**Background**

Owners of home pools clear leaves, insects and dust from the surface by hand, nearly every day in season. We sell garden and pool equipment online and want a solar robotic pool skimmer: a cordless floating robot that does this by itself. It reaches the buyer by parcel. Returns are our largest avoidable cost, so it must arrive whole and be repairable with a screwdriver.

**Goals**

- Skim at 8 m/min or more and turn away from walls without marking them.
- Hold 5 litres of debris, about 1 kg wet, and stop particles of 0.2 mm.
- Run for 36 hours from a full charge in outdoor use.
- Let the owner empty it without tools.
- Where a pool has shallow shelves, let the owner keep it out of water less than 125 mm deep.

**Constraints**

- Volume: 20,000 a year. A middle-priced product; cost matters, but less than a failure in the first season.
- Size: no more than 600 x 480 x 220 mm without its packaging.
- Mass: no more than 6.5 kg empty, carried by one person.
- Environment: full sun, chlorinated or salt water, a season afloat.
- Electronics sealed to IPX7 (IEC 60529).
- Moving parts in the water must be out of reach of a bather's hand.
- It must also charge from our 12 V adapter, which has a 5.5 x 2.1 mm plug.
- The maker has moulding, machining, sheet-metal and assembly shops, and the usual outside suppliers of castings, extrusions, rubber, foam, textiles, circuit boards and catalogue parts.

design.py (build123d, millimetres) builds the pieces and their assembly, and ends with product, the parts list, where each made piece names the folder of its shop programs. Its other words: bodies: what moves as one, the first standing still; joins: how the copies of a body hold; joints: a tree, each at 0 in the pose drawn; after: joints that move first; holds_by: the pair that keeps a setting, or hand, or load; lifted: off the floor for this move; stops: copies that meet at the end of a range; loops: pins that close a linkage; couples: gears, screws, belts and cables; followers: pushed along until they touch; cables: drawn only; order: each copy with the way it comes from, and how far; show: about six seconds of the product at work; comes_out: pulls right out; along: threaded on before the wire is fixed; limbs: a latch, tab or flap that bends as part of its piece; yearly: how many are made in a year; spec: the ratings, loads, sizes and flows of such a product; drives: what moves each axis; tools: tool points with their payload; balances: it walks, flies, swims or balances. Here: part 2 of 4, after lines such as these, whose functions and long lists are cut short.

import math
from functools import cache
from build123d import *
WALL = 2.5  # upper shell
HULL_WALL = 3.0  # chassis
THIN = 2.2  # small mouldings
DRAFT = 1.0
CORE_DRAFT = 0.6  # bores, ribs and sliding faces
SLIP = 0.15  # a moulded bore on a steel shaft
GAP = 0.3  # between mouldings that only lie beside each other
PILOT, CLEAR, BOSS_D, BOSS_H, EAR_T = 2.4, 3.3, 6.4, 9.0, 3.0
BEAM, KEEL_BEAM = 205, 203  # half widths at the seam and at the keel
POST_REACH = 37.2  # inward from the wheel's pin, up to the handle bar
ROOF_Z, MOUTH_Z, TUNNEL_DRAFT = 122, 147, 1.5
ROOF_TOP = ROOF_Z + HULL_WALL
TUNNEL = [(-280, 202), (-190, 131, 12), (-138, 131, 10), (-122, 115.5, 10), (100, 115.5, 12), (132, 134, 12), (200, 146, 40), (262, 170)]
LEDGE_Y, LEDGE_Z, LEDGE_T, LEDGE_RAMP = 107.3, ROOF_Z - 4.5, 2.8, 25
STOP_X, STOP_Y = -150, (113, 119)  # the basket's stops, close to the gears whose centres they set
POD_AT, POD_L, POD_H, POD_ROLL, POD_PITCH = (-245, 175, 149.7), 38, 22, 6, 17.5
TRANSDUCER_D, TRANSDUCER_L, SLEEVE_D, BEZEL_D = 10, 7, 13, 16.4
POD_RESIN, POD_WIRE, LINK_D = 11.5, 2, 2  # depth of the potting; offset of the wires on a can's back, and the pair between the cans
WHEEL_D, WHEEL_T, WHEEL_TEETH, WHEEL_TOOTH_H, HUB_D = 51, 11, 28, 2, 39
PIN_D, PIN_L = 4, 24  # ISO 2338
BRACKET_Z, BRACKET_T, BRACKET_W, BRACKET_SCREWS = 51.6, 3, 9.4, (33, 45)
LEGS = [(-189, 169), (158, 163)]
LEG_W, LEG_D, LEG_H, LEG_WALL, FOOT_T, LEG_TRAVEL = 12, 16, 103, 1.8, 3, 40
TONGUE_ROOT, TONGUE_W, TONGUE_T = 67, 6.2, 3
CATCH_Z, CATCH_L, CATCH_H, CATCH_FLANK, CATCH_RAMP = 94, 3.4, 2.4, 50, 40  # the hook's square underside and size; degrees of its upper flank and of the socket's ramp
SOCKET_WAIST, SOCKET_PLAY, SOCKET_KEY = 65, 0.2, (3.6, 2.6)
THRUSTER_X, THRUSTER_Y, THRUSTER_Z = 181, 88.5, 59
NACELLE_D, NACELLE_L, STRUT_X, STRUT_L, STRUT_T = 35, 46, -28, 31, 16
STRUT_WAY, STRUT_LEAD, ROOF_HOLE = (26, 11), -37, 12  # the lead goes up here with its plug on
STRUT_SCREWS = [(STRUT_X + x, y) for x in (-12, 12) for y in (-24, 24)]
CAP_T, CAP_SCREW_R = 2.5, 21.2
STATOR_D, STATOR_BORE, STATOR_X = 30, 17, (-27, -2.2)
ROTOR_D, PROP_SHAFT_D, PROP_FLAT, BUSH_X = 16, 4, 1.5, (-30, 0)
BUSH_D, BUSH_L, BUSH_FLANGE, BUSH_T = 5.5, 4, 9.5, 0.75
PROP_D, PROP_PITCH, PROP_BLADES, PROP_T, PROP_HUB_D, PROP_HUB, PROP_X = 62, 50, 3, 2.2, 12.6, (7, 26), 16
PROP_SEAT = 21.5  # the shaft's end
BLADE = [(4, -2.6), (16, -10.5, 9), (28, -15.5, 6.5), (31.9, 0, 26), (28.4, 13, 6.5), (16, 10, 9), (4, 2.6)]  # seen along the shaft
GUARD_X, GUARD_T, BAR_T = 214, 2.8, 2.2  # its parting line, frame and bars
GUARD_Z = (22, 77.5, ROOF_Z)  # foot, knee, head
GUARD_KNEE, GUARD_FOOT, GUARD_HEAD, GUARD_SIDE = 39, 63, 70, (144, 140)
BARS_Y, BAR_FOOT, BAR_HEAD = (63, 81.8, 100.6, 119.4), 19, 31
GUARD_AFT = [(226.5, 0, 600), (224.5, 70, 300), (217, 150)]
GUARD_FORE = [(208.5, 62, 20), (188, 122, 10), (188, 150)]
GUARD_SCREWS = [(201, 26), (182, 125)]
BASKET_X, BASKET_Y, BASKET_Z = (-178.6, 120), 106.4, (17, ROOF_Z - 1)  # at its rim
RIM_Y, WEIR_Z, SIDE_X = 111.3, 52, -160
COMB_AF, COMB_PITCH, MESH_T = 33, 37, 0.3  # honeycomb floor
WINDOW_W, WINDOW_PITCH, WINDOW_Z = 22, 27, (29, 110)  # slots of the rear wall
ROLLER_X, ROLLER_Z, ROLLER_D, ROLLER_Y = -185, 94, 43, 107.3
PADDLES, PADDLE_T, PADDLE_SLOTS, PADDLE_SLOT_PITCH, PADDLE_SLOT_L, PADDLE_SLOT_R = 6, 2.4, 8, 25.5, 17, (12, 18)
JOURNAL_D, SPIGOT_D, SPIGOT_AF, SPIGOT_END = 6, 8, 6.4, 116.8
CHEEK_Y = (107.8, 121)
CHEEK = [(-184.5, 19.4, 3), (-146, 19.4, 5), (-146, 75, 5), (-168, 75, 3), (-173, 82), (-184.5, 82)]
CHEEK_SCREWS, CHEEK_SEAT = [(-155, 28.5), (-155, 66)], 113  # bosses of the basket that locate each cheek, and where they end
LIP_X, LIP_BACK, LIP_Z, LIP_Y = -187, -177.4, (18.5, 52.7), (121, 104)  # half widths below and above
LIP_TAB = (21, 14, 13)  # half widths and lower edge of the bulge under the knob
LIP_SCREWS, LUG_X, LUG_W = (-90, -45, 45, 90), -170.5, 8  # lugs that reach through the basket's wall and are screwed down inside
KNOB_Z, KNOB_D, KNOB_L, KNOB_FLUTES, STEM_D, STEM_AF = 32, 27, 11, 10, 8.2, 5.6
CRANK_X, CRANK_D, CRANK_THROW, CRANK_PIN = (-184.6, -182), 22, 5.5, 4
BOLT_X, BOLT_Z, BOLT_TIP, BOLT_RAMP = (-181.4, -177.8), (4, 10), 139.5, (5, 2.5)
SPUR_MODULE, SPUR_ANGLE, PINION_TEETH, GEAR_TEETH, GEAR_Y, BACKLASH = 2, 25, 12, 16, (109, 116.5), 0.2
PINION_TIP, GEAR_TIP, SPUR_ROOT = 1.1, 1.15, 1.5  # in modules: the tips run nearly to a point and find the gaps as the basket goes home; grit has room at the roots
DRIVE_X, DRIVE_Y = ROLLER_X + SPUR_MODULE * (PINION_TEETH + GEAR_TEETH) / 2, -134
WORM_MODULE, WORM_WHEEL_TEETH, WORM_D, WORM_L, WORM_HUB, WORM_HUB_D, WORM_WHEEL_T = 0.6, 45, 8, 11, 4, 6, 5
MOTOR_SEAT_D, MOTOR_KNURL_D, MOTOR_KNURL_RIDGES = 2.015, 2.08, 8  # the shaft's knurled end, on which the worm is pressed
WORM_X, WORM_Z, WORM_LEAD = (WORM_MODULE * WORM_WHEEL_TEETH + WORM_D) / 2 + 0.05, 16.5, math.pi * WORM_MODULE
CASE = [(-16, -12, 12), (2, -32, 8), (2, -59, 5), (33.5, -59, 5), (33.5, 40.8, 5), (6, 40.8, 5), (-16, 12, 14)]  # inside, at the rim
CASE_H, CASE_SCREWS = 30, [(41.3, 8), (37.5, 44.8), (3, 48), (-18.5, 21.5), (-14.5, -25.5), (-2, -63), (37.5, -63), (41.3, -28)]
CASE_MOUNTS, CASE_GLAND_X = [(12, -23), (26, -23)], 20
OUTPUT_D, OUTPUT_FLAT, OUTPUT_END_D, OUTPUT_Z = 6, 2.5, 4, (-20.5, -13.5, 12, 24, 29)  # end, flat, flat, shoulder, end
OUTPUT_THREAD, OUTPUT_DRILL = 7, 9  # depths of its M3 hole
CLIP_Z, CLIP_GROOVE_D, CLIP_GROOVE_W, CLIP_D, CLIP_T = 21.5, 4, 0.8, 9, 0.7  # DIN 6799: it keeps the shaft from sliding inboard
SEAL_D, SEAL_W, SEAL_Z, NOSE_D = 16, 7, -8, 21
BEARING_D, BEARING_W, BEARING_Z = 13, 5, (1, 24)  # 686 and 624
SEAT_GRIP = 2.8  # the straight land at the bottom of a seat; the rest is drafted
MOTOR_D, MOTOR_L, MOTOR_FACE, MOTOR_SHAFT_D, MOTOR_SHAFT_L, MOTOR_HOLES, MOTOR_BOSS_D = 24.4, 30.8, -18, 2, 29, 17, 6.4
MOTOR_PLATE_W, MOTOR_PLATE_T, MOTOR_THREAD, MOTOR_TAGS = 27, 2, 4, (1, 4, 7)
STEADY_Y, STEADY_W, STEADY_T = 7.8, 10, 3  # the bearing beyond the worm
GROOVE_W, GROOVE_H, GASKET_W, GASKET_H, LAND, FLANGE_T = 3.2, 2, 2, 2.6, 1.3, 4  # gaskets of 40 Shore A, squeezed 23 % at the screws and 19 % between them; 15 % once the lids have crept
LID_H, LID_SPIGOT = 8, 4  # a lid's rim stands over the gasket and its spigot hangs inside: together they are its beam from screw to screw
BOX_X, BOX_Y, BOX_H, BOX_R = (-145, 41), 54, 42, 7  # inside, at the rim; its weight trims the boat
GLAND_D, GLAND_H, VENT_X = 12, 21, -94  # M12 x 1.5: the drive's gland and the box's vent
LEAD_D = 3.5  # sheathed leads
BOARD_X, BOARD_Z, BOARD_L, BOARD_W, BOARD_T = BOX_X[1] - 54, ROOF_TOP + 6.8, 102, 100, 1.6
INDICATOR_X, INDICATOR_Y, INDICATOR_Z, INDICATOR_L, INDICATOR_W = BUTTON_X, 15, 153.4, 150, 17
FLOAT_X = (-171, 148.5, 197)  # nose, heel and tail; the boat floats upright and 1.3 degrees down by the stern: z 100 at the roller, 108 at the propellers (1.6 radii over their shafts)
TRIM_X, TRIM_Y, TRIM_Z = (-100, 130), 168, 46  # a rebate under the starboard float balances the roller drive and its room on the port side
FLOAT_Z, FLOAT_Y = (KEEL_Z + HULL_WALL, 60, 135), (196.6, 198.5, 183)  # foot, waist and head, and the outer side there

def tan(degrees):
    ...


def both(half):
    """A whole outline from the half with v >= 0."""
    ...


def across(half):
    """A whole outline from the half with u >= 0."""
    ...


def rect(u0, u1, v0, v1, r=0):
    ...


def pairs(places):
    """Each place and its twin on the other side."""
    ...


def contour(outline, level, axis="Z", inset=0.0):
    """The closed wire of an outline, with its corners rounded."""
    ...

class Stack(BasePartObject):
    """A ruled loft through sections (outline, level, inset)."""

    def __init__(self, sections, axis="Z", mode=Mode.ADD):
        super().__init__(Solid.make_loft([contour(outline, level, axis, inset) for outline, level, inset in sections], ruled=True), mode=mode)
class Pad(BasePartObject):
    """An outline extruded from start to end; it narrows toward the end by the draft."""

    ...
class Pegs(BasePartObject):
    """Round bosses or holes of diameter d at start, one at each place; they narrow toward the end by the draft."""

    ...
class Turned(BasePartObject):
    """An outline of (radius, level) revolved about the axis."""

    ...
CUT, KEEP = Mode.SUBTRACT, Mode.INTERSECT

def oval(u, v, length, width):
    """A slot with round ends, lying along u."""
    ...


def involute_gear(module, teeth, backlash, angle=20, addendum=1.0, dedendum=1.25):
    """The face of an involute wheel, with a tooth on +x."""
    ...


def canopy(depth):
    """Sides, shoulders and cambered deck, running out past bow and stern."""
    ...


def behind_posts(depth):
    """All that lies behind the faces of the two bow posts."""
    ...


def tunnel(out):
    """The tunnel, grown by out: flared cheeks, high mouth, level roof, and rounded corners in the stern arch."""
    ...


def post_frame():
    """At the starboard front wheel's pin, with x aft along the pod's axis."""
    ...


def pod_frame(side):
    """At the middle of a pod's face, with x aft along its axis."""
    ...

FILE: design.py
def bracket_outline(nose):
    tail = BRACKET_SCREWS[-1] + 4.5
    return [(nose, -BRACKET_W / 2, 0 if nose < -5 else 4), (tail, -BRACKET_W / 2 + 0.7, 3.6), (tail, BRACKET_W / 2 - 0.7, 3.6), (nose, BRACKET_W / 2, 0 if nose < -5 else 4)]


def foot_top(reach):
    """The drafted top of a bow post's foot."""
    return BRACKET_Z + BRACKET_T + (sum(BRACKET_SCREWS) / 2 - reach) * tan(CORE_DRAFT)


def make_starboard_sensor_post():
    """Bow post, sensor pod and the front wheel's bracket in one."""
    top = BRACKET_Z + BRACKET_T
    with BuildPart() as post:
        add(behind_posts(0))
        add(behind_posts(WALL), mode=CUT)
        add(canopy(WALL + GAP), mode=KEEP)
        add(tunnel(0), mode=CUT)
        with Locations(post_frame()):
            Pad(rect(-30, 80, -POST_REACH, 40), BRACKET_Z, 180, mode=KEEP)
        with BuildPart():
            with Locations(post_frame()):
                Pad(bracket_outline(-14), BRACKET_Z, top + 1)
                Pad([(-20, foot_top(-20)), (60, foot_top(60)), (60, top + 3), (-20, top + 3)], -10, 10, axis="Y", mode=CUT)
                Stack([(rect(3.5 - thick / 2, 3.5 + thick / 2, top - 1, high), x, 0) for x, thick, high in ((-14, 2, 190), (27, 1.1, top + 1))], "X")  # gusset
                Pad(rect(-3.8, 3.5, top - 1, top + 2), -14, 4.2, CORE_DRAFT, "X")  # cap that keeps the pin in
            add(behind_posts(WALL / 2), mode=KEEP)
        with BuildPart():
            with Locations(pod_frame(1)):
                Stack([(oval(0, 0, POD_L, POD_H), x, inset) for x, inset in ((0, 1.1), (0.7, 0.5), (WALL, 0.45), (WALL + 0.2, 0.1), (18, -0.1))], "X")
            add(behind_posts(WALL), mode=CUT)
        with Locations(pod_frame(1)):
            Pad(oval(0, 0, POD_L, POD_H), WALL, 22, -DRAFT, "X", inset=THIN + 0.3, mode=CUT)
            Pegs(SLEEVE_D - 0.3, -1, WALL + 1, at=[(-POD_PITCH / 2, 0), (POD_PITCH / 2, 0)], axis="X", mode=CUT)
        with Locations([pod_frame(1) * Pos(0, y, 0) for y in (-POD_PITCH / 2, POD_PITCH / 2)]):  # a fine ring round each eye
            Turned([(BEZEL_D / 2 - 0.45, -0.1), (BEZEL_D / 2 + 0.45, -0.1), (BEZEL_D / 2 + 0.15, 0.3), (BEZEL_D / 2 - 0.15, 0.3)], "X", CUT)
        with Locations(post_frame()):
            Pegs(PIN_D + 0.25, BRACKET_Z, top + 0.2, CORE_DRAFT, mode=CUT)
            Pegs(CLEAR, BRACKET_Z - 1, top + 1, at=[(reach, 0) for reach in BRACKET_SCREWS], mode=CUT)
    return post.part


def make_port_sensor_post():
    with BuildPart() as post:
        add(make_starboard_sensor_post().mirror(Plane.XZ))
    return post.part


# Sensors, guide wheels, legs and floats

def make_transducer():
    """40 kHz sealed can; its face is at z = 0."""
    with BuildPart() as can:
        Turned([(0, 0), (TRANSDUCER_D / 2, 0, 0.5), (TRANSDUCER_D / 2, TRANSDUCER_L), (0, TRANSDUCER_L)])
    return can.part


def make_transducer_sleeve():
    bore, outer = TRANSDUCER_D / 2 - 0.1, SLEEVE_D / 2
    with BuildPart() as sleeve:
        Turned([(bore, 0.5), (outer - 0.4, 0.5), (outer, 1), (outer, WALL), (outer + 1.2, WALL), (outer + 1.2, WALL + 1.5), (outer - 0.2, WALL + 2), (outer - 0.3, TRANSDUCER_L), (bore + 0.3, TRANSDUCER_L), (bore, TRANSDUCER_L - 0.5)])
    return sleeve.part


def make_pod_resin():
    """Poured into a pod from behind: it seals the cans' terminals and backs the cans. Its frame is the starboard pod's."""
    inner = -POD_PITCH / 2
    with BuildPart() as resin:
        Pad(oval(0, 0, POD_L, POD_H), WALL, POD_RESIN, -DRAFT, "X", inset=THIN + 0.3)
        with Locations(*[Plane((0, y, 0), z_dir=(1, 0, 0)) for y in (inner, -inner)]):
            add(make_transducer_sleeve(), mode=CUT)
            Pegs(TRANSDUCER_D + 0.5, 0, TRANSDUCER_L, mode=CUT)
        Pegs(LEAD_D, TRANSDUCER_L, POD_RESIN, at=[(inner - POD_WIRE, 0)], axis="X", mode=CUT)
        Pegs(LINK_D, TRANSDUCER_L, POD_RESIN, at=[(inner + POD_WIRE, 0), (-inner, 0)], axis="X", mode=CUT)
    return resin.part


def hub_rim():
    """The hub's rim in section: a rib round its middle keys the tyre."""
    r, mid = HUB_D / 2, WHEEL_T / 2
    return [(r - 0.1, 0), (r, mid - 1), (r + 1.2, mid - 1), (r + 1.2, mid + 1), (r, mid + 1), (r - 0.1, WHEEL_T)]


def make_wheel_hub():
    r, mid, bore = HUB_D / 2, WHEEL_T / 2, PIN_D / 2 + 0.1
    with BuildPart() as hub:
        Turned([(bore + 0.3, 0), (4.2, 0), (4.4, WHEEL_T - 2.6), (r - 2.3, WHEEL_T - 2.6), (r - 2.1, 0), *hub_rim(), (r - 3, WHEEL_T), (r - 3.4, WHEEL_T - 0.4),
                (5, WHEEL_T - 0.4), (4.5, WHEEL_T + 0.2), (bore + 0.3, WHEEL_T + 0.2), (bore, WHEEL_T - 0.1), (bore, 0.3)])
    return hub.part


def make_wheel_tyre():
    tip, step = WHEEL_D / 2, 360 / WHEEL_TEETH
    tooth = ((tip - WHEEL_TOOTH_H, -0.36), (tip, -0.24), (tip, 0.24), (tip - WHEEL_TOOTH_H, 0.36))
    tread = [tuple(Vector(r, 0).rotate(Axis.Z, (k + share) * step))[:2] for k in range(WHEEL_TEETH) for r, share in tooth]
    with BuildPart() as tyre:
        Pad(tread, 0, WHEEL_T, CORE_DRAFT)
        Turned([(0, 0), *hub_rim(), (0, WHEEL_T)], mode=CUT)
    return tyre.part


def make_wheel_pin():
    r = PIN_D / 2
    with BuildPart() as pin:
        Turned([(0, 0), (r - 0.4, 0), (r, 0.4), (r, PIN_L - 0.4), (r - 0.4, PIN_L), (0, PIN_L)])
    return pin.part


def make_wheel_bracket():
    with BuildPart() as bracket:
        Pad(bracket_outline(-4.7), 0, BRACKET_T, DRAFT)
        Pad([(6.5, BRACKET_T - 0.5), (28, BRACKET_T - 0.5), (28, BRACKET_T + 3), (12, BRACKET_T + 3)], -0.8, 0.8, axis="Y")
        Pegs(7.6, BRACKET_T - 0.5, BRACKET_T + 2, DRAFT)  # cap that keeps the pin in
        Pegs(PIN_D + 0.25, 0, BRACKET_T + 0.2, CORE_DRAFT, mode=CUT)
        Pegs(CLEAR, 0, BRACKET_T, at=[(reach, 0) for reach in BRACKET_SCREWS], mode=CUT)
    return bracket.part


def make_leg():
    """A ribbed channel on a foot. Its web faces +y and carries a tongue that presses with 10 N.
    The tongue's hook holds 10 N retracted and 20 N extended, so that the robot stands on its legs; the hook's square underside stops the leg from coming out."""
    web, half, slit, tip = LEG_D / 2, LEG_W / 2, 1, CATCH_Z + CATCH_L
    with BuildPart() as leg:
        Pad([(-half, 1), (half, 1), (half, LEG_H - 1.5), (half - 1, LEG_H), (1 - half, LEG_H), (-half, LEG_H - 1.5)], web, -web, CORE_DRAFT, "Y")
        Pad(rect(-half - 1.5, half + 1.5, 0, FOOT_T, 0.8), web, -web - 1.5, CORE_DRAFT, "Y")
        Pad(rect(-half - 1.5, half + 1.5, 0, FOOT_T, 0.8), web, web + 1.5, CORE_DRAFT, "Y")
        for low, high, thick in ((FOOT_T, 24, LEG_WALL), (25.8, 48, LEG_WALL), (49.8, TONGUE_ROOT - 2.4, TONGUE_T), (TONGUE_ROOT - 0.6, LEG_H - LEG_WALL, TONGUE_T)):
            Pad(rect(LEG_WALL - half, half - LEG_WALL, low + 0.1, high, 0.6), web - thick, -web - 1, -CORE_DRAFT, "Y", mode=CUT)
        Pad(rect(-SOCKET_KEY[0] / 2 - 0.6, SOCKET_KEY[0] / 2 + 0.6, FOOT_T + 1, LEG_H + 1), SOCKET_KEY[1] + 0.2 - web, -web - 1, -DRAFT, "Y", mode=CUT)  # way of the socket's key
        Pad(across([(TONGUE_W / 2 + slit, tip + slit), (TONGUE_W / 2 + slit, TONGUE_ROOT), (TONGUE_W / 2, TONGUE_ROOT), (TONGUE_W / 2, tip)]), web, web - TONGUE_T, -CORE_DRAFT, "Y", mode=CUT)
        Pad([(web, CATCH_Z), (web + CATCH_H - 0.6, CATCH_Z), (web + CATCH_H, CATCH_Z + 0.6 / tan(CATCH_RAMP)), (web + CATCH_H, tip - CATCH_H / tan(CATCH_FLANK)), (web, tip)], -TONGUE_W / 2, TONGUE_W / 2, axis="X")
    return leg.part


def float_body(side):
    """A float that follows the walls of its hull; its tail reaches over the rear wheel's bracket and round the leg's socket."""
    foot, waist, head = FLOAT_Z

    def section(z, outer, length, inset=0):
        end = abs(z - waist) * tan(DRAFT)
        out = HULL_WALL + 0.8 - min(z, waist) * tan(TUNNEL_DRAFT) + max(z - waist, 0) * tan(DRAFT)
        fore, aft, (x5, y5), (x6, y6) = FLOAT_X[0] + end, length - end, TUNNEL[5][:2], TUNNEL[6][:2]
        nose = [(fore, TUNNEL[2][1], 4), (TUNNEL[2][0] + 2, TUNNEL[2][1], 12), (TUNNEL[3][0] + 2, TUNNEL[3][1], 6)]
        inner = [(x, y + out, r) for x, y, r in (*nose, (TUNNEL[4][0] - 1.5, TUNNEL[4][1], 8), (x5 - 1.5, y5, 14), (aft, y5 + (aft - x5 + 1.5) * (y6 - y5) / (x6 - x5), 4))]
        return [(x, side * y, r) for x, y, r in (*inner, (aft, outer, 4), (fore, outer, 4))], z, inset
    with BuildPart() as body:
        Stack([section(foot, FLOAT_Y[0], FLOAT_X[1], 3.5), section(foot + 6, FLOAT_Y[0] + 1, FLOAT_X[1]), section(waist, FLOAT_Y[1], FLOAT_X[1])])
        Stack([section(waist, FLOAT_Y[1], FLOAT_X[2]), section(head, FLOAT_Y[2], FLOAT_X[2])])
        x, y = LEGS[1]
        Pad(rect(FLOAT_X[1], x + LEG_W / 2 + 4, side * (y - LEG_D / 2 - 4), side * (y + LEG_D / 2 + 4), 1), waist, head + 1, -DRAFT, mode=CUT)
    return body.part


def make_starboard_float():
    with BuildPart() as foam:
        add(float_body(1))
        Pad(rect(*TRIM_X, TRIM_Y, BEAM + 10, 5), FLOAT_Z[0] - 1, TRIM_Z, DRAFT, mode=CUT)
    return foam.part


def drive_room():
    """What the port float leaves free for the roller drive."""
    return rect(FLOAT_X[0] - 10, DRIVE_X + CASE_SCREWS[0][0] + 5, -100, DRIVE_Y - CASE_H - LID_H - 2, 5)


def make_port_float():
    with BuildPart() as foam:
        add(float_body(-1))
        Pad(drive_room(), 0, FLOAT_Z[2] + 1, -DRAFT, mode=CUT)
    return foam.part


# Thrusters. Their frame: x aft along the shaft, from the nacelle's aft face.

STATOR_SEAT = STATOR_D / 2 + 0.05


def nacelle_bore():
    """The seat of the stator, and the boss of the front bush with its water hole."""
    seat, bush, floor = STATOR_SEAT, BUSH_D / 2, WALL - NACELLE_L
    return [(0, 1), (seat + 0.9, 1), (seat + 0.3, -0.5), (seat, STATOR_X[0]), (seat - 0.8, STATOR_X[0]), (seat - 1.1, floor, 9), (4.8, floor), (4.6, BUSH_X[0]),
            (bush + 0.3, BUSH_X[0]), (bush - 0.02, BUSH_X[0] - 0.3), (bush - 0.02, BUSH_X[0] - BUSH_L), (bush - 0.3, floor), (1.2, floor), (1.2, -NACELLE_L - 1), (0, -NACELLE_L - 1)]


def make_nacelle():
    r, flange = NACELLE_D / 2, ROOF_Z - THRUSTER_Z
    seat, ears = STATOR_SEAT, [(0, -CAP_SCREW_R), (0, CAP_SCREW_R)]
    with BuildPart() as nacelle:
        Turned([(0, -NACELLE_L), (r, -NACELLE_L, 13), (r, 0), (0, 0)], "X")
        Pad(oval(STRUT_X, 0, STRUT_L, STRUT_T), 10, flange - 1)
        for side in (-1, 1):
            Pad(rect(STRUT_X - 17, STRUT_X + 17, flange - EAR_T, flange + 3, 1), 0, side * 29.5, CORE_DRAFT, "Y", inset=-STRUT_SCREWS[-1][1] * tan(CORE_DRAFT))
        Pad(rect(-60, 10, -40, 40), flange, flange + 5, mode=CUT)
        Pegs(BOSS_D, 0, -10.5, at=ears, axis="X")
        for side in (-1, 1):
            Pad([(-1.2, side * 16), (1.2, side * 16), (1.1, side * CAP_SCREW_R), (-1.1, side * CAP_SCREW_R)], 0, -10, axis="X")
        Turned(nacelle_bore(), "X", CUT)
        with BuildPart():  # four crush ribs centre the stator and the cap's spigot on one axis; the glue lies between them
            for turn in range(45, 360, 90):
                rib = [(STATOR_D / 2 - 0.01, -0.5), (STATOR_D / 2 - 0.01, 0.5), (seat + 0.8, 1.2), (seat + 0.8, -1.2)]
                Pad([tuple(Vector(*spot).rotate(Axis.Z, turn))[:2] for spot in rib], STATOR_X[0], 0, axis="X")
            Pegs(2 * seat + 1, 0, -1, 45, axis="X", mode=CUT)
        Pad(oval(STRUT_X, 0, *STRUT_WAY), 8, flange + 1, -CORE_DRAFT, mode=CUT)  # the lead leaves the stator's front face, and is drawn up here as the stator goes in
        Pegs(PILOT, 0, -8.5, CORE_DRAFT, ears, axis="X", mode=CUT)
        Pegs(CLEAR, flange - 4, flange, at=STRUT_SCREWS, mode=CUT)
    return nacelle.part


def make_nacelle_cap():
    r, ears = NACELLE_D / 2, [(0, -CAP_SCREW_R), (0, CAP_SCREW_R)]
    with BuildPart() as cap:
        Turned([(0, 0), (12.9, 0), (13, -2), (14.7, -2), (STATOR_D / 2, -1.7), (STATOR_D / 2, 0), (r, 0), (r - 0.1, CAP_T, 1), (5.2, CAP_T), (5, CAP_T + 3), (0, CAP_T + 3)], "X")
        for side in (-1, 1):
            Pad(rect(-3.6, 3.6, side * 12, side * (CAP_SCREW_R + 3.6), 3.4), 0, CAP_T, axis="X")
        Pegs(BUSH_D - 0.04, -1, CAP_T + 4, axis="X", mode=CUT)
        Pegs(BUSH_D + 0.6, 0, 0.4, 45, axis="X", mode=CUT)
        Pegs(CLEAR, 0, CAP_T, at=ears, axis="X", mode=CUT)
        Pegs(2.5, -1, CAP_T + 1, at=[(-9, 0), (9, 0)], axis="X", mode=CUT)  # water leaves here
    return cap.part


def make_thruster_stator():
    with BuildPart() as stator:
        Turned([(STATOR_BORE / 2, STATOR_X[0]), (STATOR_D / 2, STATOR_X[0], 0.5), (STATOR_D / 2, STATOR_X[1], 0.5), (STATOR_BORE / 2, STATOR_X[1])], "X")
    return stator.part


def make_thruster_rotor():
    shaft, fore, aft = PROP_SHAFT_D / 2, BUSH_X[0] + BUSH_T + 0.25, BUSH_X[1] - BUSH_T - 0.25
    with BuildPart() as rotor:
        Turned([(0, BUSH_X[0] - 5), (shaft - 0.4, BUSH_X[0] - 5), (shaft, BUSH_X[0] - 4.6), (shaft, fore), (4, fore), (4, STATOR_X[0] + 1), (ROTOR_D / 2, STATOR_X[0] + 1), (ROTOR_D / 2, STATOR_X[1] - 1),
                (4, STATOR_X[1] - 1), (4, aft), (shaft, aft), (shaft, PROP_SEAT - 0.3), (shaft - 0.3, PROP_SEAT), (0, PROP_SEAT)], "X")
        Pad(rect(-3, 3, PROP_FLAT, 3), PROP_HUB[0] + 4, PROP_SEAT, axis="X", mode=CUT)
        Pegs(2, PROP_SEAT, PROP_SEAT - 8, axis="X", mode=CUT)  # M2
    return rotor.part


def make_bush():
    with BuildPart() as bush:
        Turned([(PROP_SHAFT_D / 2 + 0.05, BUSH_T - BUSH_L), (BUSH_D / 2 - 0.3, BUSH_T - BUSH_L), (BUSH_D / 2, BUSH_T - BUSH_L + 0.5), (BUSH_D / 2, 0), (BUSH_FLANGE / 2, 0), (BUSH_FLANGE / 2, BUSH_T), (PROP_SHAFT_D / 2 + 0.05, BUSH_T)])
    return bush.part


def screw_surface(low, high, reach=PROP_D / 2 + 3, sweep_angle=116):
    """The layer from low to high along the shaft, measured from one blade's helical middle face."""
    rise = PROP_PITCH * sweep_angle / 360
    path = Edge.make_helix(PROP_PITCH, rise, 10)
    layer = Solid.sweep(Face(contour(rect(3, reach, low, high), 0, "Y")), Wire([path]), is_frenet=True)
    return Pos(0, 0, PROP_X - rise / 2) * Rot(0, 0, -sweep_angle / 2) * layer


def make_starboard_propeller():
    """Right-handed; z runs aft along the shaft."""
    r, (fore, aft) = PROP_HUB_D / 2, PROP_HUB
    with BuildPart() as blade:
        Pad(BLADE, fore, aft)
        add(screw_surface(-PROP_T / 2, PROP_T / 2), mode=KEEP)
    with BuildPart() as root:  # the hub swells a little ahead of each blade, for draft
        Pegs(PROP_HUB_D + 0.1, fore, aft, -DRAFT)
        Pad(BLADE, fore, aft, mode=KEEP)
        add(screw_surface(-20, 0), mode=KEEP)
    with BuildPart() as propeller:
        Turned([(0, fore), (r, fore), (r - 0.35, aft, 1.5), (0, aft)])
        with PolarLocations(0, PROP_BLADES):
            add(blade.part)
            add(root.part)
        with BuildPart(mode=CUT):
            Pegs(PROP_SHAFT_D + SLIP, fore, PROP_SEAT)
            Pad(rect(PROP_FLAT + SLIP / 2, 3, -3, 3), fore + 7, PROP_SEAT, mode=CUT)
        Pegs(PROP_SHAFT_D + SLIP + 0.26, fore, fore + 7, DRAFT, mode=CUT)
        Pegs(PROP_SHAFT_D + 1.2, fore, fore + 0.6, 45, mode=CUT)
        Pegs(2.3, PROP_SEAT, aft, mode=CUT)
        Pegs(6.4, aft, PROP_SEAT + 2, 3, mode=CUT)
    return propeller.part


def make_port_propeller():
    with BuildPart() as propeller:
        add(make_starboard_propeller().mirror(Plane.XZ))
    return propeller.part


def make_propeller_guard():
    foot, knee, head = GUARD_Z
    fore, aft = GUARD_FORE[-1][0] - 1, GUARD_AFT[0][0] + 1
    frame = across([(GUARD_KNEE + 1, knee - GUARD_T / 2, 5), (GUARD_FOOT, foot, 7), (GUARD_SIDE[0], foot, 7), (GUARD_SIDE[1] - 9, head + 2)])
    cage = [(GUARD_KNEE + 3.4, knee, 7), (GUARD_FOOT + 1.9, foot + GUARD_T, 4.2), (GUARD_SIDE[0] - GUARD_T - 0.3, foot + GUARD_T, 4.2), (GUARD_SIDE[1] - 8.4 - GUARD_T, head - 3.1, 3), (GUARD_HEAD + 3.5, head - 3.1, 3)]
    middle = across([(GUARD_KNEE + 0.9, knee + GUARD_T / 2, 6), (GUARD_HEAD, head - 3.1, 1.5)])
    ends = lambda outline, way: [(outline, x, way * abs(x - GUARD_X) * tan(DRAFT)) for x in (fore, GUARD_X, aft)]
    with BuildPart() as guard:
        Stack(ends(middle, -1), "X")
        for side in (-1, 1):
            Stack(ends([(side * y, z, r) for y, z, r in cage], -1), "X")
        for side in (-1, 1):  # chevron bars
            for y in BARS_Y:
                line = [(y + BAR_FOOT, foot + 1), (y, knee), (y + BAR_HEAD, head)]
                bar = [(side * (u + way * BAR_T * 0.55), z, 8 - way * BAR_T / 2 if z == knee else 0) for way, run in ((1, line), (-1, line[::-1])) for u, z in run]
                Pad(bar, GUARD_X, aft, DRAFT, "X", mode=CUT)
    openings = guard.part
    with BuildPart() as guard:
        Stack(ends(frame, 1), "X")
        add(openings, mode=CUT)
        Pad(both([*GUARD_AFT, *GUARD_FORE[::-1]]), 0, head, mode=KEEP)
        for x, y in pairs(GUARD_SCREWS):  # tabs under the roof
            Pad(rect(y - 4.2, y + 4.2, head - EAR_T, head + 1), GUARD_X, x - 4.5, CORE_DRAFT, "X", inset=(x - GUARD_X) * tan(CORE_DRAFT))
        Pad(rect(150, 250, -160, 160), head, head + 5, mode=CUT)
        Pegs(CLEAR, head - 4, head, at=pairs(GUARD_SCREWS), mode=CUT)
    return guard.part


# Basket, roller and lock

def basket_outline():
    return rect(*BASKET_X, -BASKET_Y, BASKET_Y, 5)


def basket_front(z):
    return BASKET_X[0] + (BASKET_Z[1] - z) * tan(DRAFT)


@cache
def basket_body(depth):
    with BuildPart() as tub:
        Pad(basket_outline(), BASKET_Z[1] + depth, BASKET_Z[0] + depth, DRAFT, inset=depth - depth * tan(DRAFT))
        fillet(tub.faces().sort_by(Axis.Z)[0].edges(), 3 - depth)
    return tub.part


def basket_mouth():
    """What is cut away at the front, over the weir and round the roller."""
    return [(-200, WEIR_Z), (basket_front(WEIR_Z) + 6, WEIR_Z), (SIDE_X - 1, 69), (SIDE_X, 135), (-200, 135)]


def rear_windows():
    return [oval(k * WINDOW_PITCH, sum(WINDOW_Z) / 2, WINDOW_W, WINDOW_Z[1] - WINDOW_Z[0]) for k in range(-3, 4)]


def make_basket():
    floor, rim = BASKET_Z
    with BuildPart() as basket:
        add(basket_body(0))
        with BuildPart():  # runners, each with a sloping tail, and with a lug that meets a stop of the chassis
            for side in (-1, 1):
                lug = [(SIDE_X, BASKET_Y - 1, 0), (SIDE_X, STOP_Y[1], 3), (STOP_X, STOP_Y[1], 1), (STOP_X, RIM_Y, 0.5)]
                Pad([(x, side * y, r) for x, y, r in (*lug, (BASKET_X[1] - 16, RIM_Y, 0), (BASKET_X[1] - 6, BASKET_Y - 1, 0))], LEDGE_Z + 0.1, rim)
            Pad([(BASKET_X[1] - 22, LEDGE_Z), (BASKET_X[1] - 5, LEDGE_Z), (BASKET_X[1] - 5, rim - 1)], -120, 120, axis="Y", mode=CUT)
        for side in (-1, 1):  # the cheeks' bosses
            Pegs(BOSS_D, side * (CHEEK_SEAT - 0.4), side * (BASKET_Y - 3), -CORE_DRAFT, CHEEK_SCREWS, "Y")
            Pegs(BOSS_D, side * (CHEEK_SEAT - 0.4), side * CHEEK_SEAT, 45, CHEEK_SCREWS, "Y")
        add(basket_body(THIN), mode=CUT)
        Pad(basket_mouth(), -120, 120, axis="Y", mode=CUT)
        with BuildSketch(Plane.XY.offset(floor)):  # honeycomb floor
            with Locations([(sum(BASKET_X) / 2 + (column - 3.5) * COMB_PITCH * math.sqrt(3) / 2, (row - 2 + column % 2 / 2) * COMB_PITCH) for column in range(8) for row in range(5 - column % 2)]):
                RegularPolygon(COMB_AF / 2, 6, major_radius=False)
        extrude(amount=THIN, mode=CUT)
        for outline in rear_windows():
            Pad([(u, v, 4) for u, v, r in outline], BASKET_X[1] - 6, BASKET_X[1] + 1, axis="X", mode=CUT)
        for y in LIP_SCREWS:  # a slot and a boss for each of the lip's lugs
            Pad(rect(y - LUG_W / 2, y + LUG_W / 2, KNOB_Z - THIN / 2, KNOB_Z + THIN / 2), BASKET_X[0], BASKET_X[0] + 6, axis="X", inset=-0.1, mode=CUT)
            Pegs(BOSS_D - 0.6, KNOB_Z - THIN / 2, floor + 1, -CORE_DRAFT, [(LUG_X, y)])
            Pad(rect(basket_front(floor) + 1, LUG_X, y - 0.7, y + 0.7), KNOB_Z - THIN, floor + 1, -CORE_DRAFT)
            Pegs(PILOT, KNOB_Z, floor + THIN, CORE_DRAFT, [(LUG_X, y)], mode=CUT)
        for side in (-1, 1):
            Pegs(PILOT, side * CHEEK_SEAT, side * (CHEEK_SEAT - 8.2), CORE_DRAFT, CHEEK_SCREWS, "Y", CUT)
    return basket.part


FLOOR_MESH, REAR_MESH = rect(-136, 136, -97, 97, 5), rect(-45, 45, -97, 97, 5)


def make_floor_mesh():
    with BuildPart() as mesh:
        Pad(FLOOR_MESH, 0, MESH_T)
    return mesh.part


def make_rear_mesh():
    with BuildPart() as mesh:
        Pad(REAR_MESH, 0, MESH_T)
    return mesh.part


def make_basket_lip():
    """The plate under the roller; behind it the lock's crank and bolts run in notched ribs."""
    (low, high), back = LIP_Z, LIP_X + THIN
    bulge = [(LIP_TAB[1], LIP_TAB[2], 4), (LIP_TAB[0], low, 4)]
    tray = across([*bulge, (102, low, 2), (102, high, 2)])
    with BuildPart() as lip:
        Pad(across([*bulge, (LIP_Y[0], low, 1), (LIP_Y[1], high, 2)]), back, LIP_X, 3, "X")
        Pad(tray, back, LIP_BACK, DRAFT, "X")
        Pad(tray, back, LIP_BACK, -DRAFT, "X", inset=1.8, mode=CUT)
        for y in (-24, 24):
            Pad(rect(y - 0.8, y + 0.8, low + 1, high - 1), back, LIP_BACK, DRAFT, "X")
        for side in (-1, 1):
            Pad(rect(side * 20, side * 105, KNOB_Z + side * (BOLT_Z[0] - 0.2), KNOB_Z + side * (BOLT_Z[1] + 0.2)), BOLT_X[0] - 0.2, LIP_BACK, -DRAFT, "X", mode=CUT)
        for y in LIP_SCREWS:  # lugs, each with a shoulder that stops on the basket's wall
            Pad(rect(y - LUG_W / 2, y + LUG_W / 2, KNOB_Z - THIN / 2, KNOB_Z + THIN / 2), back, LUG_X + 4, CORE_DRAFT, "X", inset=(back - LUG_X) * tan(CORE_DRAFT))
            Pad(rect(y - 0.8, y + 0.8, KNOB_Z - 3.2, KNOB_Z + 3.2), back, basket_front(KNOB_Z + 3.2), DRAFT, "X")
        Pegs(CLEAR, KNOB_Z - THIN, KNOB_Z + THIN, at=[(LUG_X, y) for y in LIP_SCREWS], mode=CUT)
        Pegs(STEM_D + 6.4, LIP_X, LIP_X - 5, DRAFT, [(0, KNOB_Z)], "X")  # collar for the knob and its friction ring
        Pegs(STEM_D + 2.5, LIP_X - 5, LIP_X - 0.5, CORE_DRAFT, [(0, KNOB_Z)], "X", CUT)
        Pegs(STEM_D + 0.3, LIP_X - 5, back, at=[(0, KNOB_Z)], axis="X", mode=CUT)
        Pad(rect(-1.5, 1.5, KNOB_Z + CRANK_D / 2 + 0.4, high - 1), back, CRANK_X[1] - 0.2, CORE_DRAFT, "X")  # stop of the quarter turn
        Pegs(3, LIP_X, LIP_X - 0.5, 20, [(0, KNOB_Z + KNOB_D / 2 + 3)], "X")  # index mark
    return lip.part

def make_lock_knob():
    """x runs aft from the lip's face."""
    r, face = KNOB_D / 2, -GAP - KNOB_L
    with BuildPart() as knob:
        Turned([(0, face + 0.6), (r - 4.5, face + 0.6), (r - 4, face), (r - 0.4, face, 1.5), (r, -GAP), (r - 2.2, -GAP), (r - 2.5, face + 2.6), (STEM_D / 2 + 1.6, face + 2.6), (STEM_D / 2 + 1.5, -5.1),
                (STEM_D / 2 + 0.03, -5.1), (STEM_D / 2 - 0.07, CRANK_X[1] - LIP_X), (0, CRANK_X[1] - LIP_X)], "X")
        Pegs(3, face - 1, -GAP, 2, [tuple(Vector(r + 0.7, 0).rotate(Axis.Z, 360 * (k + 0.5) / KNOB_FLUTES))[:2] for k in range(KNOB_FLUTES)], "X", CUT)
        with BuildPart():  # padlock, raised in the dished face
            Pad(rect(-3.8, 3.8, -3, 6.6, 3.6), face + 0.7, face, 10, "X")
            Pad(rect(-2.2, 2.2, -2, 5, 2), face + 0.7, face, -10, "X", mode=CUT)
            Pad(rect(-5.4, 5.4, -6, 1.6, 1), face + 0.7, face, 10, "X")
        for side in (-1, 1):
            Pad(rect(-5, 5, side * STEM_AF / 2, side * 5), CRANK_X[0] - LIP_X, 6, axis="X", mode=CUT)
        Pegs(PILOT, CRANK_X[1] - LIP_X, face + 2.6, CORE_DRAFT, axis="X", mode=CUT)
    return knob.part


def make_lock_crank():
    r = CRANK_D / 2
    with BuildPart() as crank:
        Pegs(CRANK_D, *CRANK_X, axis="X")
        for outline in (rect(-6.5, -1.5, r - 4, r + 3), rect(r - 4, r + 3, -6.5, -1.5)):  # lugs that meet the lip's stop
            Pad(outline, *CRANK_X, axis="X")
        Pegs(CRANK_PIN, CRANK_X[1], BOLT_X[1] - 0.2, CORE_DRAFT, [(s * CRANK_THROW, s * CRANK_THROW) for s in (-1, 1)], "X")
        with BuildPart(mode=CUT):
            Pegs(STEM_D + 0.05, *CRANK_X, axis="X")
            Pad(rect(-5, 5, -(STEM_AF + SLIP) / 2, (STEM_AF + SLIP) / 2), *CRANK_X, axis="X", mode=KEEP)
    return crank.part


def make_lock_bolt():
    """The starboard bolt, from the knob's axis; the port one is the same, turned half round."""
    slot, (low, high) = CRANK_PIN / 2 + 0.12, BOLT_Z
    top = CRANK_THROW * math.sqrt(2) + slot + 0.2
    with BuildPart() as bolt:
        Pad([(CRANK_THROW - 5, low), (CRANK_THROW - slot, low), (CRANK_THROW - slot, top, 1.9), (CRANK_THROW + slot, top, 1.9), (CRANK_THROW + slot, low), (BOLT_TIP, low, 1.5), (BOLT_TIP, high, 1.5),
             (CRANK_THROW + 7, high, 1), (CRANK_THROW + 5, top + 2.2, 2), (CRANK_THROW - 5, top + 2.2, 2)], *BOLT_X[::-1], DRAFT, "X")
        Pad([(BOLT_X[0], BOLT_TIP - BOLT_RAMP[0]), (BOLT_X[0] + BOLT_RAMP[1], BOLT_TIP), (BOLT_X[0], BOLT_TIP)], low - 1, high + 1, mode=CUT)  # this ramp draws the basket home
    return bolt.part


def cheek(side):
    """A round end piece of the roller on its leg."""
    inner, outer = (side * y for y in CHEEK_Y)
    plate, axle = outer - side * THIN, [(ROLLER_X, ROLLER_Z)]
    with BuildPart() as end:
        Pad(CHEEK, inner, outer, DRAFT, "Y")
        Pegs(ROLLER_D, inner, outer, DRAFT, axle, "Y")
        fillet(max(end.faces(), key=lambda f: side * f.center().Y).edges(), 1)
        with BuildPart(mode=CUT):
            Pad(CHEEK, inner, plate, DRAFT, "Y", inset=2)
            Pegs(ROLLER_D - 0.9, inner, plate, -DRAFT, axle, "Y", CUT)
        Pegs(ROLLER_D - 4, inner, plate, DRAFT, axle, "Y", CUT)
        Pegs(JOURNAL_D + 4.6, side * (SPIGOT_END + 0.4), plate + side, -DRAFT, axle, "Y")
        Pegs(JOURNAL_D + 0.3, inner, outer, at=axle, axis="Y", mode=CUT)
        Pegs(JOURNAL_D + 1.3, side * (SPIGOT_END + 0.4), side * (SPIGOT_END + 1), 45, axle, "Y", CUT)
        Pegs(BOSS_D + 3.8, inner, plate + side * 0.5, -CORE_DRAFT, CHEEK_SCREWS, "Y")  # sockets that fit on the basket's bosses, screwed from outside
        with BuildPart(mode=CUT):
            Pegs(BOSS_D + 0.2, side * CHEEK_SEAT, inner, -CORE_DRAFT, CHEEK_SCREWS, "Y")
            Pegs(BOSS_D + 1.1, inner, inner + side * 0.5, 45, CHEEK_SCREWS, "Y")
            Pegs(CLEAR, inner, outer, at=CHEEK_SCREWS, axis="Y")
            Pegs(BOSS_D + 0.2, side * (CHEEK_SEAT + THIN), outer, -DRAFT, CHEEK_SCREWS, "Y")
        Pad(rect(BOLT_X[0] - 0.3, BOLT_X[1] + 0.1, KNOB_Z + side * (BOLT_Z[0] - 0.2), KNOB_Z + side * (BOLT_Z[1] + 0.2)), plate, outer, axis="Y", mode=CUT)
        if side < 0:  # the pinion comes in at this opening, and the rib keeps floating dirt from it
            Pad(rect(ROLLER_X + 12, ROLLER_X + 30, ROLLER_Z - 12, ROLLER_Z + 12), plate, inner, -3, "Y", mode=CUT)
            Pad(rect(ROLLER_X - 7.8, ROLLER_X - 6, ROLLER_Z - 18, ROLLER_Z + 18, 0.6), outer - side * 0.5, outer + side * 5.8, DRAFT, "Y")
    return end.part


def make_port_roller_cheek():
    with BuildPart() as end:
        add(cheek(-1))
    return end.part


def make_starboard_roller_cheek():
    with BuildPart() as end:
        add(cheek(1))
    return end.part


def paddle_slots():
    """The slots of the two level paddles, and those of the four others."""
    (near, far), slant = PADDLE_SLOT_R, math.sin(math.radians(60))
    middles = [(k - (PADDLE_SLOTS - 1) / 2) * PADDLE_SLOT_PITCH for k in range(PADDLE_SLOTS)]
    level = [rect(s * near, s * far, y - PADDLE_SLOT_L / 2, y + PADDLE_SLOT_L / 2) for y in middles for s in (-1, 1)]
    slanted = [rect(y - PADDLE_SLOT_L / 2, y + PADDLE_SLOT_L / 2, s * near * slant, s * far * slant) for y in middles for s in (-1, 1)]
    return level, slanted


def spigot(side, grow=0.0):
    with BuildPart() as drive:
        Pegs(SPIGOT_D + 2 * grow, side * (ROLLER_Y - 1), side * SPIGOT_END, CORE_DRAFT, axis="Y")
        Pad(rect(-6, 6, -SPIGOT_AF / 2, SPIGOT_AF / 2), side * (ROLLER_Y - 1), side * SPIGOT_END, CORE_DRAFT, "Y", inset=-grow, mode=KEEP)
    return drive.part


def make_paddle_roller():
    r = ROLLER_D / 2
    star = [tuple(Vector(*spot).rotate(Axis.Z, 360 * k / PADDLES))[:2] for k in range(PADDLES) for spot in ((PADDLE_T * 0.4 * math.sqrt(3), -PADDLE_T * 0.4 - 0.001), (r - 0.1, -0.65), (r - 0.1, 0.65))]
    level, slanted = paddle_slots()
    with BuildPart() as roller:
        Pad(star, 1 - ROLLER_Y, ROLLER_Y - 1, axis="Y")
        with BuildPart(mode=CUT):
            for outline in level:
                Pad(outline, -2, 2)
            for outline in slanted:
                Pad(outline, -r, r, axis="X")
        for side in (-1, 1):
            Turned([(0, side * (ROLLER_Y - 2.9)), (r, side * (ROLLER_Y - 1.9)), (r, side * ROLLER_Y), (0, side * ROLLER_Y)], "Y")
            add(spigot(side))
            Turned([(0, side * SPIGOT_END), (JOURNAL_D / 2, side * SPIGOT_END), (JOURNAL_D / 2 - 0.04, side * (CHEEK_Y[1] - 0.7)), (JOURNAL_D / 2 - 0.5, side * (CHEEK_Y[1] - 0.2)), (0, side * (CHEEK_Y[1] - 0.2))], "Y")
            Pegs(3, side * CHEEK_Y[1], side * ROLLER_Y, CORE_DRAFT, axis="Y", mode=CUT)
    return roller.part


def make_roller_gear():
    """On the roller's port spigot, whose flats it drives; the cheek keeps it on. y runs along the roller."""
    inner, outer = -GEAR_Y[0], -GEAR_Y[1]
    with BuildPart() as gear:
        extrude(Plane.XZ.offset(GEAR_Y[0]) * involute_gear(SPUR_MODULE, GEAR_TEETH, BACKLASH, SPUR_ANGLE, GEAR_TIP, SPUR_ROOT), amount=GEAR_Y[1] - GEAR_Y[0])
        Pegs(12.4, inner, -ROLLER_Y, axis="Y")
        Turned([(6.2, inner), (10.8, inner), (10.6, outer + 2.4), (6.4, outer + 2.4)], "Y", CUT)
        add(spigot(-1, -0.04), mode=CUT)
    return gear.part


# Roller drive

def flatted(d, flat, start, end):
    with BuildPart() as bar:
        Pegs(d, start, end)
        Pad(rect(-d, d, flat, d), start, end, mode=CUT)
    return bar.part


def make_pinion():
    """Its hub runs up to the seal, so that hair finds no bare shaft."""
    inner, outer = (DRIVE_Y + y for y in GEAR_Y)
    teeth = lambda z, less: Pos(0, 0, z) * Rot(0, 0, 180 / PINION_TEETH) * involute_gear(SPUR_MODULE, PINION_TEETH, BACKLASH + 2.4 * less, SPUR_ANGLE, PINION_TIP - less / SPUR_MODULE, SPUR_ROOT + less / SPUR_MODULE)
    with BuildPart() as pinion:
        loft([teeth(inner, 0), teeth(outer, (outer - inner) * tan(CORE_DRAFT))], ruled=True)
        Pegs(10.4, outer, SEAL_Z - 0.5, DRAFT)
        Pegs(13, inner, OUTPUT_Z[0] - 2, DRAFT, mode=CUT)
        add(flatted(OUTPUT_D + SLIP, OUTPUT_FLAT + SLIP / 2, OUTPUT_Z[0], OUTPUT_Z[1]), mode=CUT)
        Pegs(OUTPUT_D + SLIP + 0.1, OUTPUT_Z[1] - 0.2, SEAL_Z, -DRAFT, mode=CUT)
        Pegs(3.2, inner, OUTPUT_Z[0], mode=CUT)
    return pinion.part


def make_output_shaft():
    """Plunge-ground where the seal runs. Its ends are bevelled to pass the seal; M3 in the pinion's end."""
    start, pinion_flat, wheel_flat, shoulder, end = OUTPUT_Z
    r, small = OUTPUT_D / 2, OUTPUT_END_D / 2
    with BuildPart() as shaft:
        Turned([(0, start), (r - 0.6, start), (r, start + 1.5), (r, shoulder - 0.3), (r - 0.3, shoulder), (small, shoulder), (small, end - 0.3), (small - 0.3, end), (0, end)])
        Pad(rect(-r, r, OUTPUT_FLAT, r + 1), start, pinion_flat, mode=CUT)
        Pad(rect(-r, r, OUTPUT_FLAT, r + 1), wheel_flat, shoulder, mode=CUT)
        Turned(rect(CLIP_GROOVE_D / 2, r + 1, CLIP_Z, CLIP_Z + CLIP_GROOVE_W), mode=CUT)
        Pegs(3, start, start + OUTPUT_THREAD, mode=CUT)
        Turned([(0, start), (1.25, start), (1.25, start + OUTPUT_DRILL), (0, start + OUTPUT_DRILL + 1.25 * tan(20))], mode=CUT)
    return shaft.part


def make_clip():
    with BuildPart() as clip:
        Pegs(CLIP_D, 0, CLIP_T)
        Pegs(CLIP_GROOVE_D, 0, CLIP_T, mode=CUT)
        Pad(rect(0, CLIP_D, -1.67, 1.67), 0, CLIP_T, mode=CUT)
    return clip.part


def make_worm_wheel():
    """Toward each face one flank of a tooth falls back by the worm's lead angle; the other draws straight from the mould."""
    relief, backlash = WORM_WHEEL_T / 2 * WORM_MODULE / WORM_D, WORM_MODULE / 10
    lean = math.degrees(relief / (WORM_MODULE * WORM_WHEEL_TEETH))
    low, high = WORM_Z - WORM_WHEEL_T / 2, WORM_Z + WORM_WHEEL_T / 2
    fore, aft = BEARING_Z[0] + BEARING_W + 0.25, CLIP_Z - 0.2
    sections = [Pos(0, 0, z) * Rot(0, 0, way * lean) * involute_gear(WORM_MODULE, WORM_WHEEL_TEETH, backlash + abs(way) * relief) for z, way in ((low, -1), (WORM_Z, 0), (high, 1))]
    with BuildPart() as wheel:
        loft(sections, ruled=True)
        for face, way in ((low, 1), (high, -1)):
            Turned([(0, face), (10.8, face), (10.7, face + way * 1.3), (0, face + way * 1.3)], mode=CUT)
        Turned([(0, fore), (4, fore), (5, fore + 1), (5.15, WORM_Z), (5, aft), (0, aft)])
        Pegs(OUTPUT_D + SLIP, fore, OUTPUT_Z[2] + 0.1, mode=CUT)
        add(flatted(OUTPUT_D + SLIP, OUTPUT_FLAT + SLIP / 2, OUTPUT_Z[2], aft), mode=CUT)
        Pegs(OUTPUT_D + SLIP + 0.2, aft, high - 1, DRAFT, mode=CUT)
    return wheel.part


def make_worm():
    """Single start, right-handed, 20 degree flanks; z runs from the middle of its thread."""
    tip, root = WORM_D / 2 + WORM_MODULE, WORM_D / 2 - 1.25 * WORM_MODULE
    half = lambda r: WORM_LEAD / 4 + (r - WORM_D / 2) * tan(20)
    section = Face(contour([(root, -half(root)), (tip + 0.1, -half(tip + 0.1)), (tip + 0.1, half(tip + 0.1)), (root, half(root))], 0, "Y"))
    groove = Solid.sweep(section, Wire([Edge.make_helix(WORM_LEAD, WORM_LEAD, WORM_D / 2)]), is_frenet=True)
    end, hub = WORM_L / 2, WORM_HUB_D / 2
    with BuildPart() as worm:
        Turned([(0, -end - WORM_HUB), (hub, -end - WORM_HUB), (hub, -end), (tip, -end), (tip, end - 0.5), (tip - 0.5, end), (0, end)])
        for turn in range(-4, 4):
            add(Pos(0, 0, turn * WORM_LEAD) * groove, mode=CUT)
        Pegs(MOTOR_SHAFT_D, -end - WORM_HUB, end, mode=CUT)
    return worm.part


def case_ears(outline, screws, start, end, d=BOSS_D + 0.6):
    """Ears that tie each screw to the nearest part of a rim."""
    rim = contour(outline, 0)
    for x, y in screws:
        near = rim.distance_to_with_closest_points(Vector(x, y))[1]
        out = (Vector(x, y) - near).normalized()
        side, root, tip = Vector(-out.Y, out.X) * d / 2, near + out * 3, Vector(x, y) + out * d / 2
        Pad([(*tuple(p)[:2], r) for p, r in ((root - side, 0), (tip - side, d / 2 - 0.1), (tip + side, d / 2 - 0.1), (root + side, 0))], start, end, DRAFT)


def sealed_tub(outline, screws, floor, rim):
    """A tub whose rim carries a gasket groove and the bosses of its lid's screws."""
    Pad(outline, rim, floor, DRAFT, inset=-THIN)
    Pad(outline, rim, rim - FLANGE_T, DRAFT, inset=-2 * LAND - GROOVE_W)
    case_ears(outline, screws, rim, rim - FLANGE_T)
    Pegs(BOSS_D - 0.4, rim - 1, rim - 12, CORE_DRAFT, screws)
    Pad(outline, rim, floor + THIN, DRAFT, mode=CUT)
    with BuildPart(mode=CUT) as groove:
        Pad(outline, rim, rim - GROOVE_H, inset=-LAND - GROOVE_W)
        Pad(outline, rim, rim - GROOVE_H, inset=-LAND, mode=CUT)
    add(groove.part, mode=CUT)
    Pegs(PILOT, rim, rim - 10.2, CORE_DRAFT, screws, mode=CUT)


def rimmed_lid(outline, screws):
    """A lid from z = 0 up, with a stiff rim over the gasket and a spigot that finds the tub's mouth."""
    Pad(outline, 0, LID_H, DRAFT, inset=-LAND - GROOVE_W + 0.1)
    Pad(outline, LID_H, WALL, DRAFT, inset=-LAND - 0.9, mode=CUT)
    Pad(outline, 0, WALL, DRAFT, inset=-2 * LAND - GROOVE_W)
    case_ears(outline, screws, 0, FLANGE_T)
    Pad(outline, 0, -LID_SPIGOT, 3, inset=0.2)
    Pad(outline, 0, -LID_SPIGOT, -2, inset=2, mode=CUT)
    Pegs(CLEAR, 0, FLANGE_T, -CORE_DRAFT, screws, mode=CUT)


def gasket(outline):
    with BuildPart() as cord:
        Pad(outline, 0, GASKET_H, inset=-LAND - (GROOVE_W + GASKET_W) / 2)
        Pad(outline, 0, GASKET_H, inset=-LAND - (GROOVE_W - GASKET_W) / 2, mode=CUT)
    return cord.part


def plate_blocks(start, end):
    """Slotted blocks that hold the corners of the motor plate and of the worm's steady."""
    for y0, thick, wide, grip in ((MOTOR_FACE, MOTOR_PLATE_T, MOTOR_PLATE_W, 4), (STEADY_Y, STEADY_T, STEADY_W, 2.5)):
        for way in (-1, 1):
            x0, x1, y1 = WORM_X + way * (wide / 2 - grip), WORM_X + way * (wide / 2 + 0.1), y0 + thick
            Pad([(x0, y0 - 1.6), (x1 + way * 1.3, y0 - 1.6), (x1 + way * 1.3, y1 + 1.6), (x0, y1 + 1.6), (x0, y1 + 0.05), (x1, y1 + 0.05), (x1, y0 - 0.05), (x0, y0 - 0.05)], start, end, DRAFT)


def make_gear_case():
    shelf = ROOF_TOP + BOSS_H - ROLLER_Z
    with BuildPart() as case:
        sealed_tub(CASE, CASE_SCREWS, 0, CASE_H)
        Pegs(NOSE_D, 1, SEAL_Z, DRAFT)
        Pegs(BEARING_D + 4.6, 1, BEARING_Z[0] + BEARING_W, DRAFT)
        Turned([(0, SEAL_Z), (SEAL_D / 2 + 0.4, SEAL_Z), (SEAL_D / 2 + 0.02, SEAL_Z + 0.8), (SEAL_D / 2 - 0.05, SEAL_Z + SEAL_W - SEAT_GRIP + 0.3), (SEAL_D / 2 - 0.05, SEAL_Z + SEAL_W + 0.3), (5.3, SEAL_Z + SEAL_W + 0.3), (5.4, BEARING_Z[0]),
                (BEARING_D / 2 - 0.03, BEARING_Z[0]), (BEARING_D / 2 - 0.03, BEARING_Z[0] + SEAT_GRIP), (BEARING_D / 2 + 0.02, BEARING_Z[0] + BEARING_W - 0.4), (BEARING_D / 2 + 0.3, BEARING_Z[0] + BEARING_W), (0, BEARING_Z[0] + BEARING_W)], mode=CUT)
        plate_blocks(THIN - 0.2, 6)
        Pad(rect(CASE_MOUNTS[0][0] - 5, CASE_MOUNTS[1][0] + 5, shelf, shelf + THIN), 0, CASE_MOUNTS[0][1] - 5, CORE_DRAFT, inset=CASE_MOUNTS[0][1] * tan(CORE_DRAFT))  # shelf that is screwed to the roof
        Pegs(CLEAR, shelf - 1, shelf + 4, at=CASE_MOUNTS, axis="Y", mode=CUT)
        Pegs(GLAND_D + 0.3, CASE[4][1] - 1.5, CASE[4][1] + 4, at=[(CASE_GLAND_X, 14)], axis="Y", mode=CUT)
    return case.part


def make_gear_cover():
    """z = 0 lies on the case's rim."""
    seat = BEARING_Z[1] - CASE_H
    with BuildPart() as cover:
        rimmed_lid(CASE, CASE_SCREWS)
        with BuildPart():  # cross ribs keep the rim from rolling
            for y in (CASE_SCREWS[0][1], CASE_SCREWS[-1][1]):
                Pad(rect(-40, 60, y - 0.9, y + 0.9), WALL - 0.5, LID_H - 0.5, DRAFT)
            Pad(CASE, 0, LID_H, inset=-LAND - GROOVE_W / 2, mode=KEEP)
        Pegs(BEARING_D + 4.6, 0.5, seat, DRAFT)
        Turned([(0, seat), (BEARING_D / 2 + 0.3, seat), (BEARING_D / 2 + 0.02, seat + 0.4), (BEARING_D / 2 - 0.03, seat + BEARING_W - SEAT_GRIP),
                (BEARING_D / 2 - 0.03, seat + BEARING_W), (5.4, seat + BEARING_W), (5.3, 0), (0, 0)], mode=CUT)
        plate_blocks(0.2, -3.8)
    return cover.part


def make_gear_gasket():
    with BuildPart() as seal:
        add(gasket(CASE))
    return seal.part


def upright_plate(wide):
    """The outline of a plate that stands between the case's floor and its cover, seen along the worm."""
    high, offset = (CASE_H - THIN) / 2 - 0.1, WORM_Z - (CASE_H + THIN) / 2
    return rect(-wide / 2, wide / 2, offset - high, offset + high, 0.8)


def make_motor_plate():
    """z runs along the motor's shaft from its face; y lies across the case."""
    half = MOTOR_PLATE_W / 2
    with BuildPart() as plate:
        Pad(upright_plate(MOTOR_PLATE_W), 0, MOTOR_PLATE_T)
        Pegs(MOTOR_BOSS_D + 0.1, 0, MOTOR_PLATE_T, mode=CUT)
        Pegs(3.2, 0, MOTOR_PLATE_T, at=[(0, -MOTOR_HOLES / 2), (0, MOTOR_HOLES / 2)], mode=CUT)
        Pad(rect(half - 3.5, half + 1, MOTOR_TAGS[0] - 1, MOTOR_TAGS[-1] + 1), 0, MOTOR_PLATE_T, mode=CUT)  # the motor's wires pass here
    return plate.part


def make_worm_steady():
    """The end of the motor's shaft runs in it, so that the worm lies between bearings."""
    with BuildPart() as steady:
        Pad(upright_plate(STEADY_W), 0, STEADY_T)
        Pegs(MOTOR_SHAFT_D + 0.1, 0, STEADY_T, mode=CUT)
        Pegs(MOTOR_SHAFT_D + 0.9, 0, 0.5, 45, mode=CUT)
    return steady.part


def make_roller_motor():
    r = MOTOR_D / 2
    with BuildPart() as motor:
        Turned([(MOTOR_SHAFT_D / 2 + 0.02, 1.7), (MOTOR_BOSS_D / 2, 1.7), (MOTOR_BOSS_D / 2, 0), (r, 0, 0.8), (r, -MOTOR_L), (3, -MOTOR_L), (3, -MOTOR_L - 1.5), (0, -MOTOR_L - 1.5), (0, -MOTOR_L + 1), (MOTOR_SHAFT_D / 2 + 0.02, -MOTOR_L + 1)])
        Pegs(3, 0, -MOTOR_THREAD, at=[(0, -MOTOR_HOLES / 2), (0, MOTOR_HOLES / 2)], mode=CUT)
        for y in MOTOR_TAGS:
            Pad(rect(4, 6, y - 0.2, y + 0.2), -MOTOR_L, -MOTOR_L - 4)
    return motor.part


def make_roller_motor_shaft():
    with BuildPart() as shaft:
        Pegs(MOTOR_SHAFT_D, 1.05 - MOTOR_L, MOTOR_SHAFT_L)
        knurl = [tuple(Vector((MOTOR_KNURL_D / 2, 0.9)[k % 2], 0).rotate(Axis.Z, 180 * k / MOTOR_KNURL_RIDGES))[:2] for k in range(2 * MOTOR_KNURL_RIDGES)]
        Pegs(MOTOR_SEAT_D, -MOTOR_FACE - 6, -MOTOR_FACE + 3)
        Pad(knurl, -MOTOR_FACE - 6, -MOTOR_FACE - 2)
    return shaft.part


def ring(bore, outside, width):
    with BuildPart() as race:
        Pegs(outside, 0, width)
        Pegs(bore, 0, width, mode=CUT)
    return race.part


def make_main_bearing_inner():
    return ring(OUTPUT_D, 8.2, BEARING_W)


def make_main_bearing_outer():
    return ring(8.3, BEARING_D, BEARING_W)


def make_end_bearing_inner():
    return ring(OUTPUT_END_D, 6.9, BEARING_W)


def make_end_bearing_outer():
    return ring(7, BEARING_D, BEARING_W)


def make_shaft_seal():
    """z runs toward its sprung lip, which is turned to the water; grease lies between this and the second lip."""
    r, h, w = OUTPUT_D / 2, (SEAL_D - OUTPUT_D) / 2, SEAL_W
    case = [(0.93, 0), (1, 0.1), (1, 0.9), (0.93, 1), (0.76, 1), (0.72, 0.95), (0.72, 0.28)]
    lip = [(0.3, 0.28), (0.25, 0.42), (0.3, 0.56), (0.3, 0.76), (0.36, 0.8), (0.36, 0.88), (0.3, 0.95), (0.23, 0.95), (0, 0.72), (0.16, 0.3), (0, 0.07), (0, 0.02), (0.15, 0.1), (0.22, 0)]
    with BuildPart() as seal:
        Turned([*[(r + a * h, b * w) for a, b in case], *[(r + a * w, b * w) for a, b in lip]])
    return seal.part


# Electronics

BATTERY_PAD, BATTERY_PAD_T = rect(-30, 30, -25, 25, 3), 4
BOARD_OUTLINE = rect(-BOARD_L / 2, BOARD_L / 2, -BOARD_W / 2, BOARD_W / 2, 5)
INDICATOR_OUTLINE = rect(-INDICATOR_W / 2, INDICATOR_W / 2, -INDICATOR_L / 2, INDICATOR_L / 2, 3)


def box_outline():
    return rect(*BOX_X, -BOX_Y, BOX_Y, BOX_R)
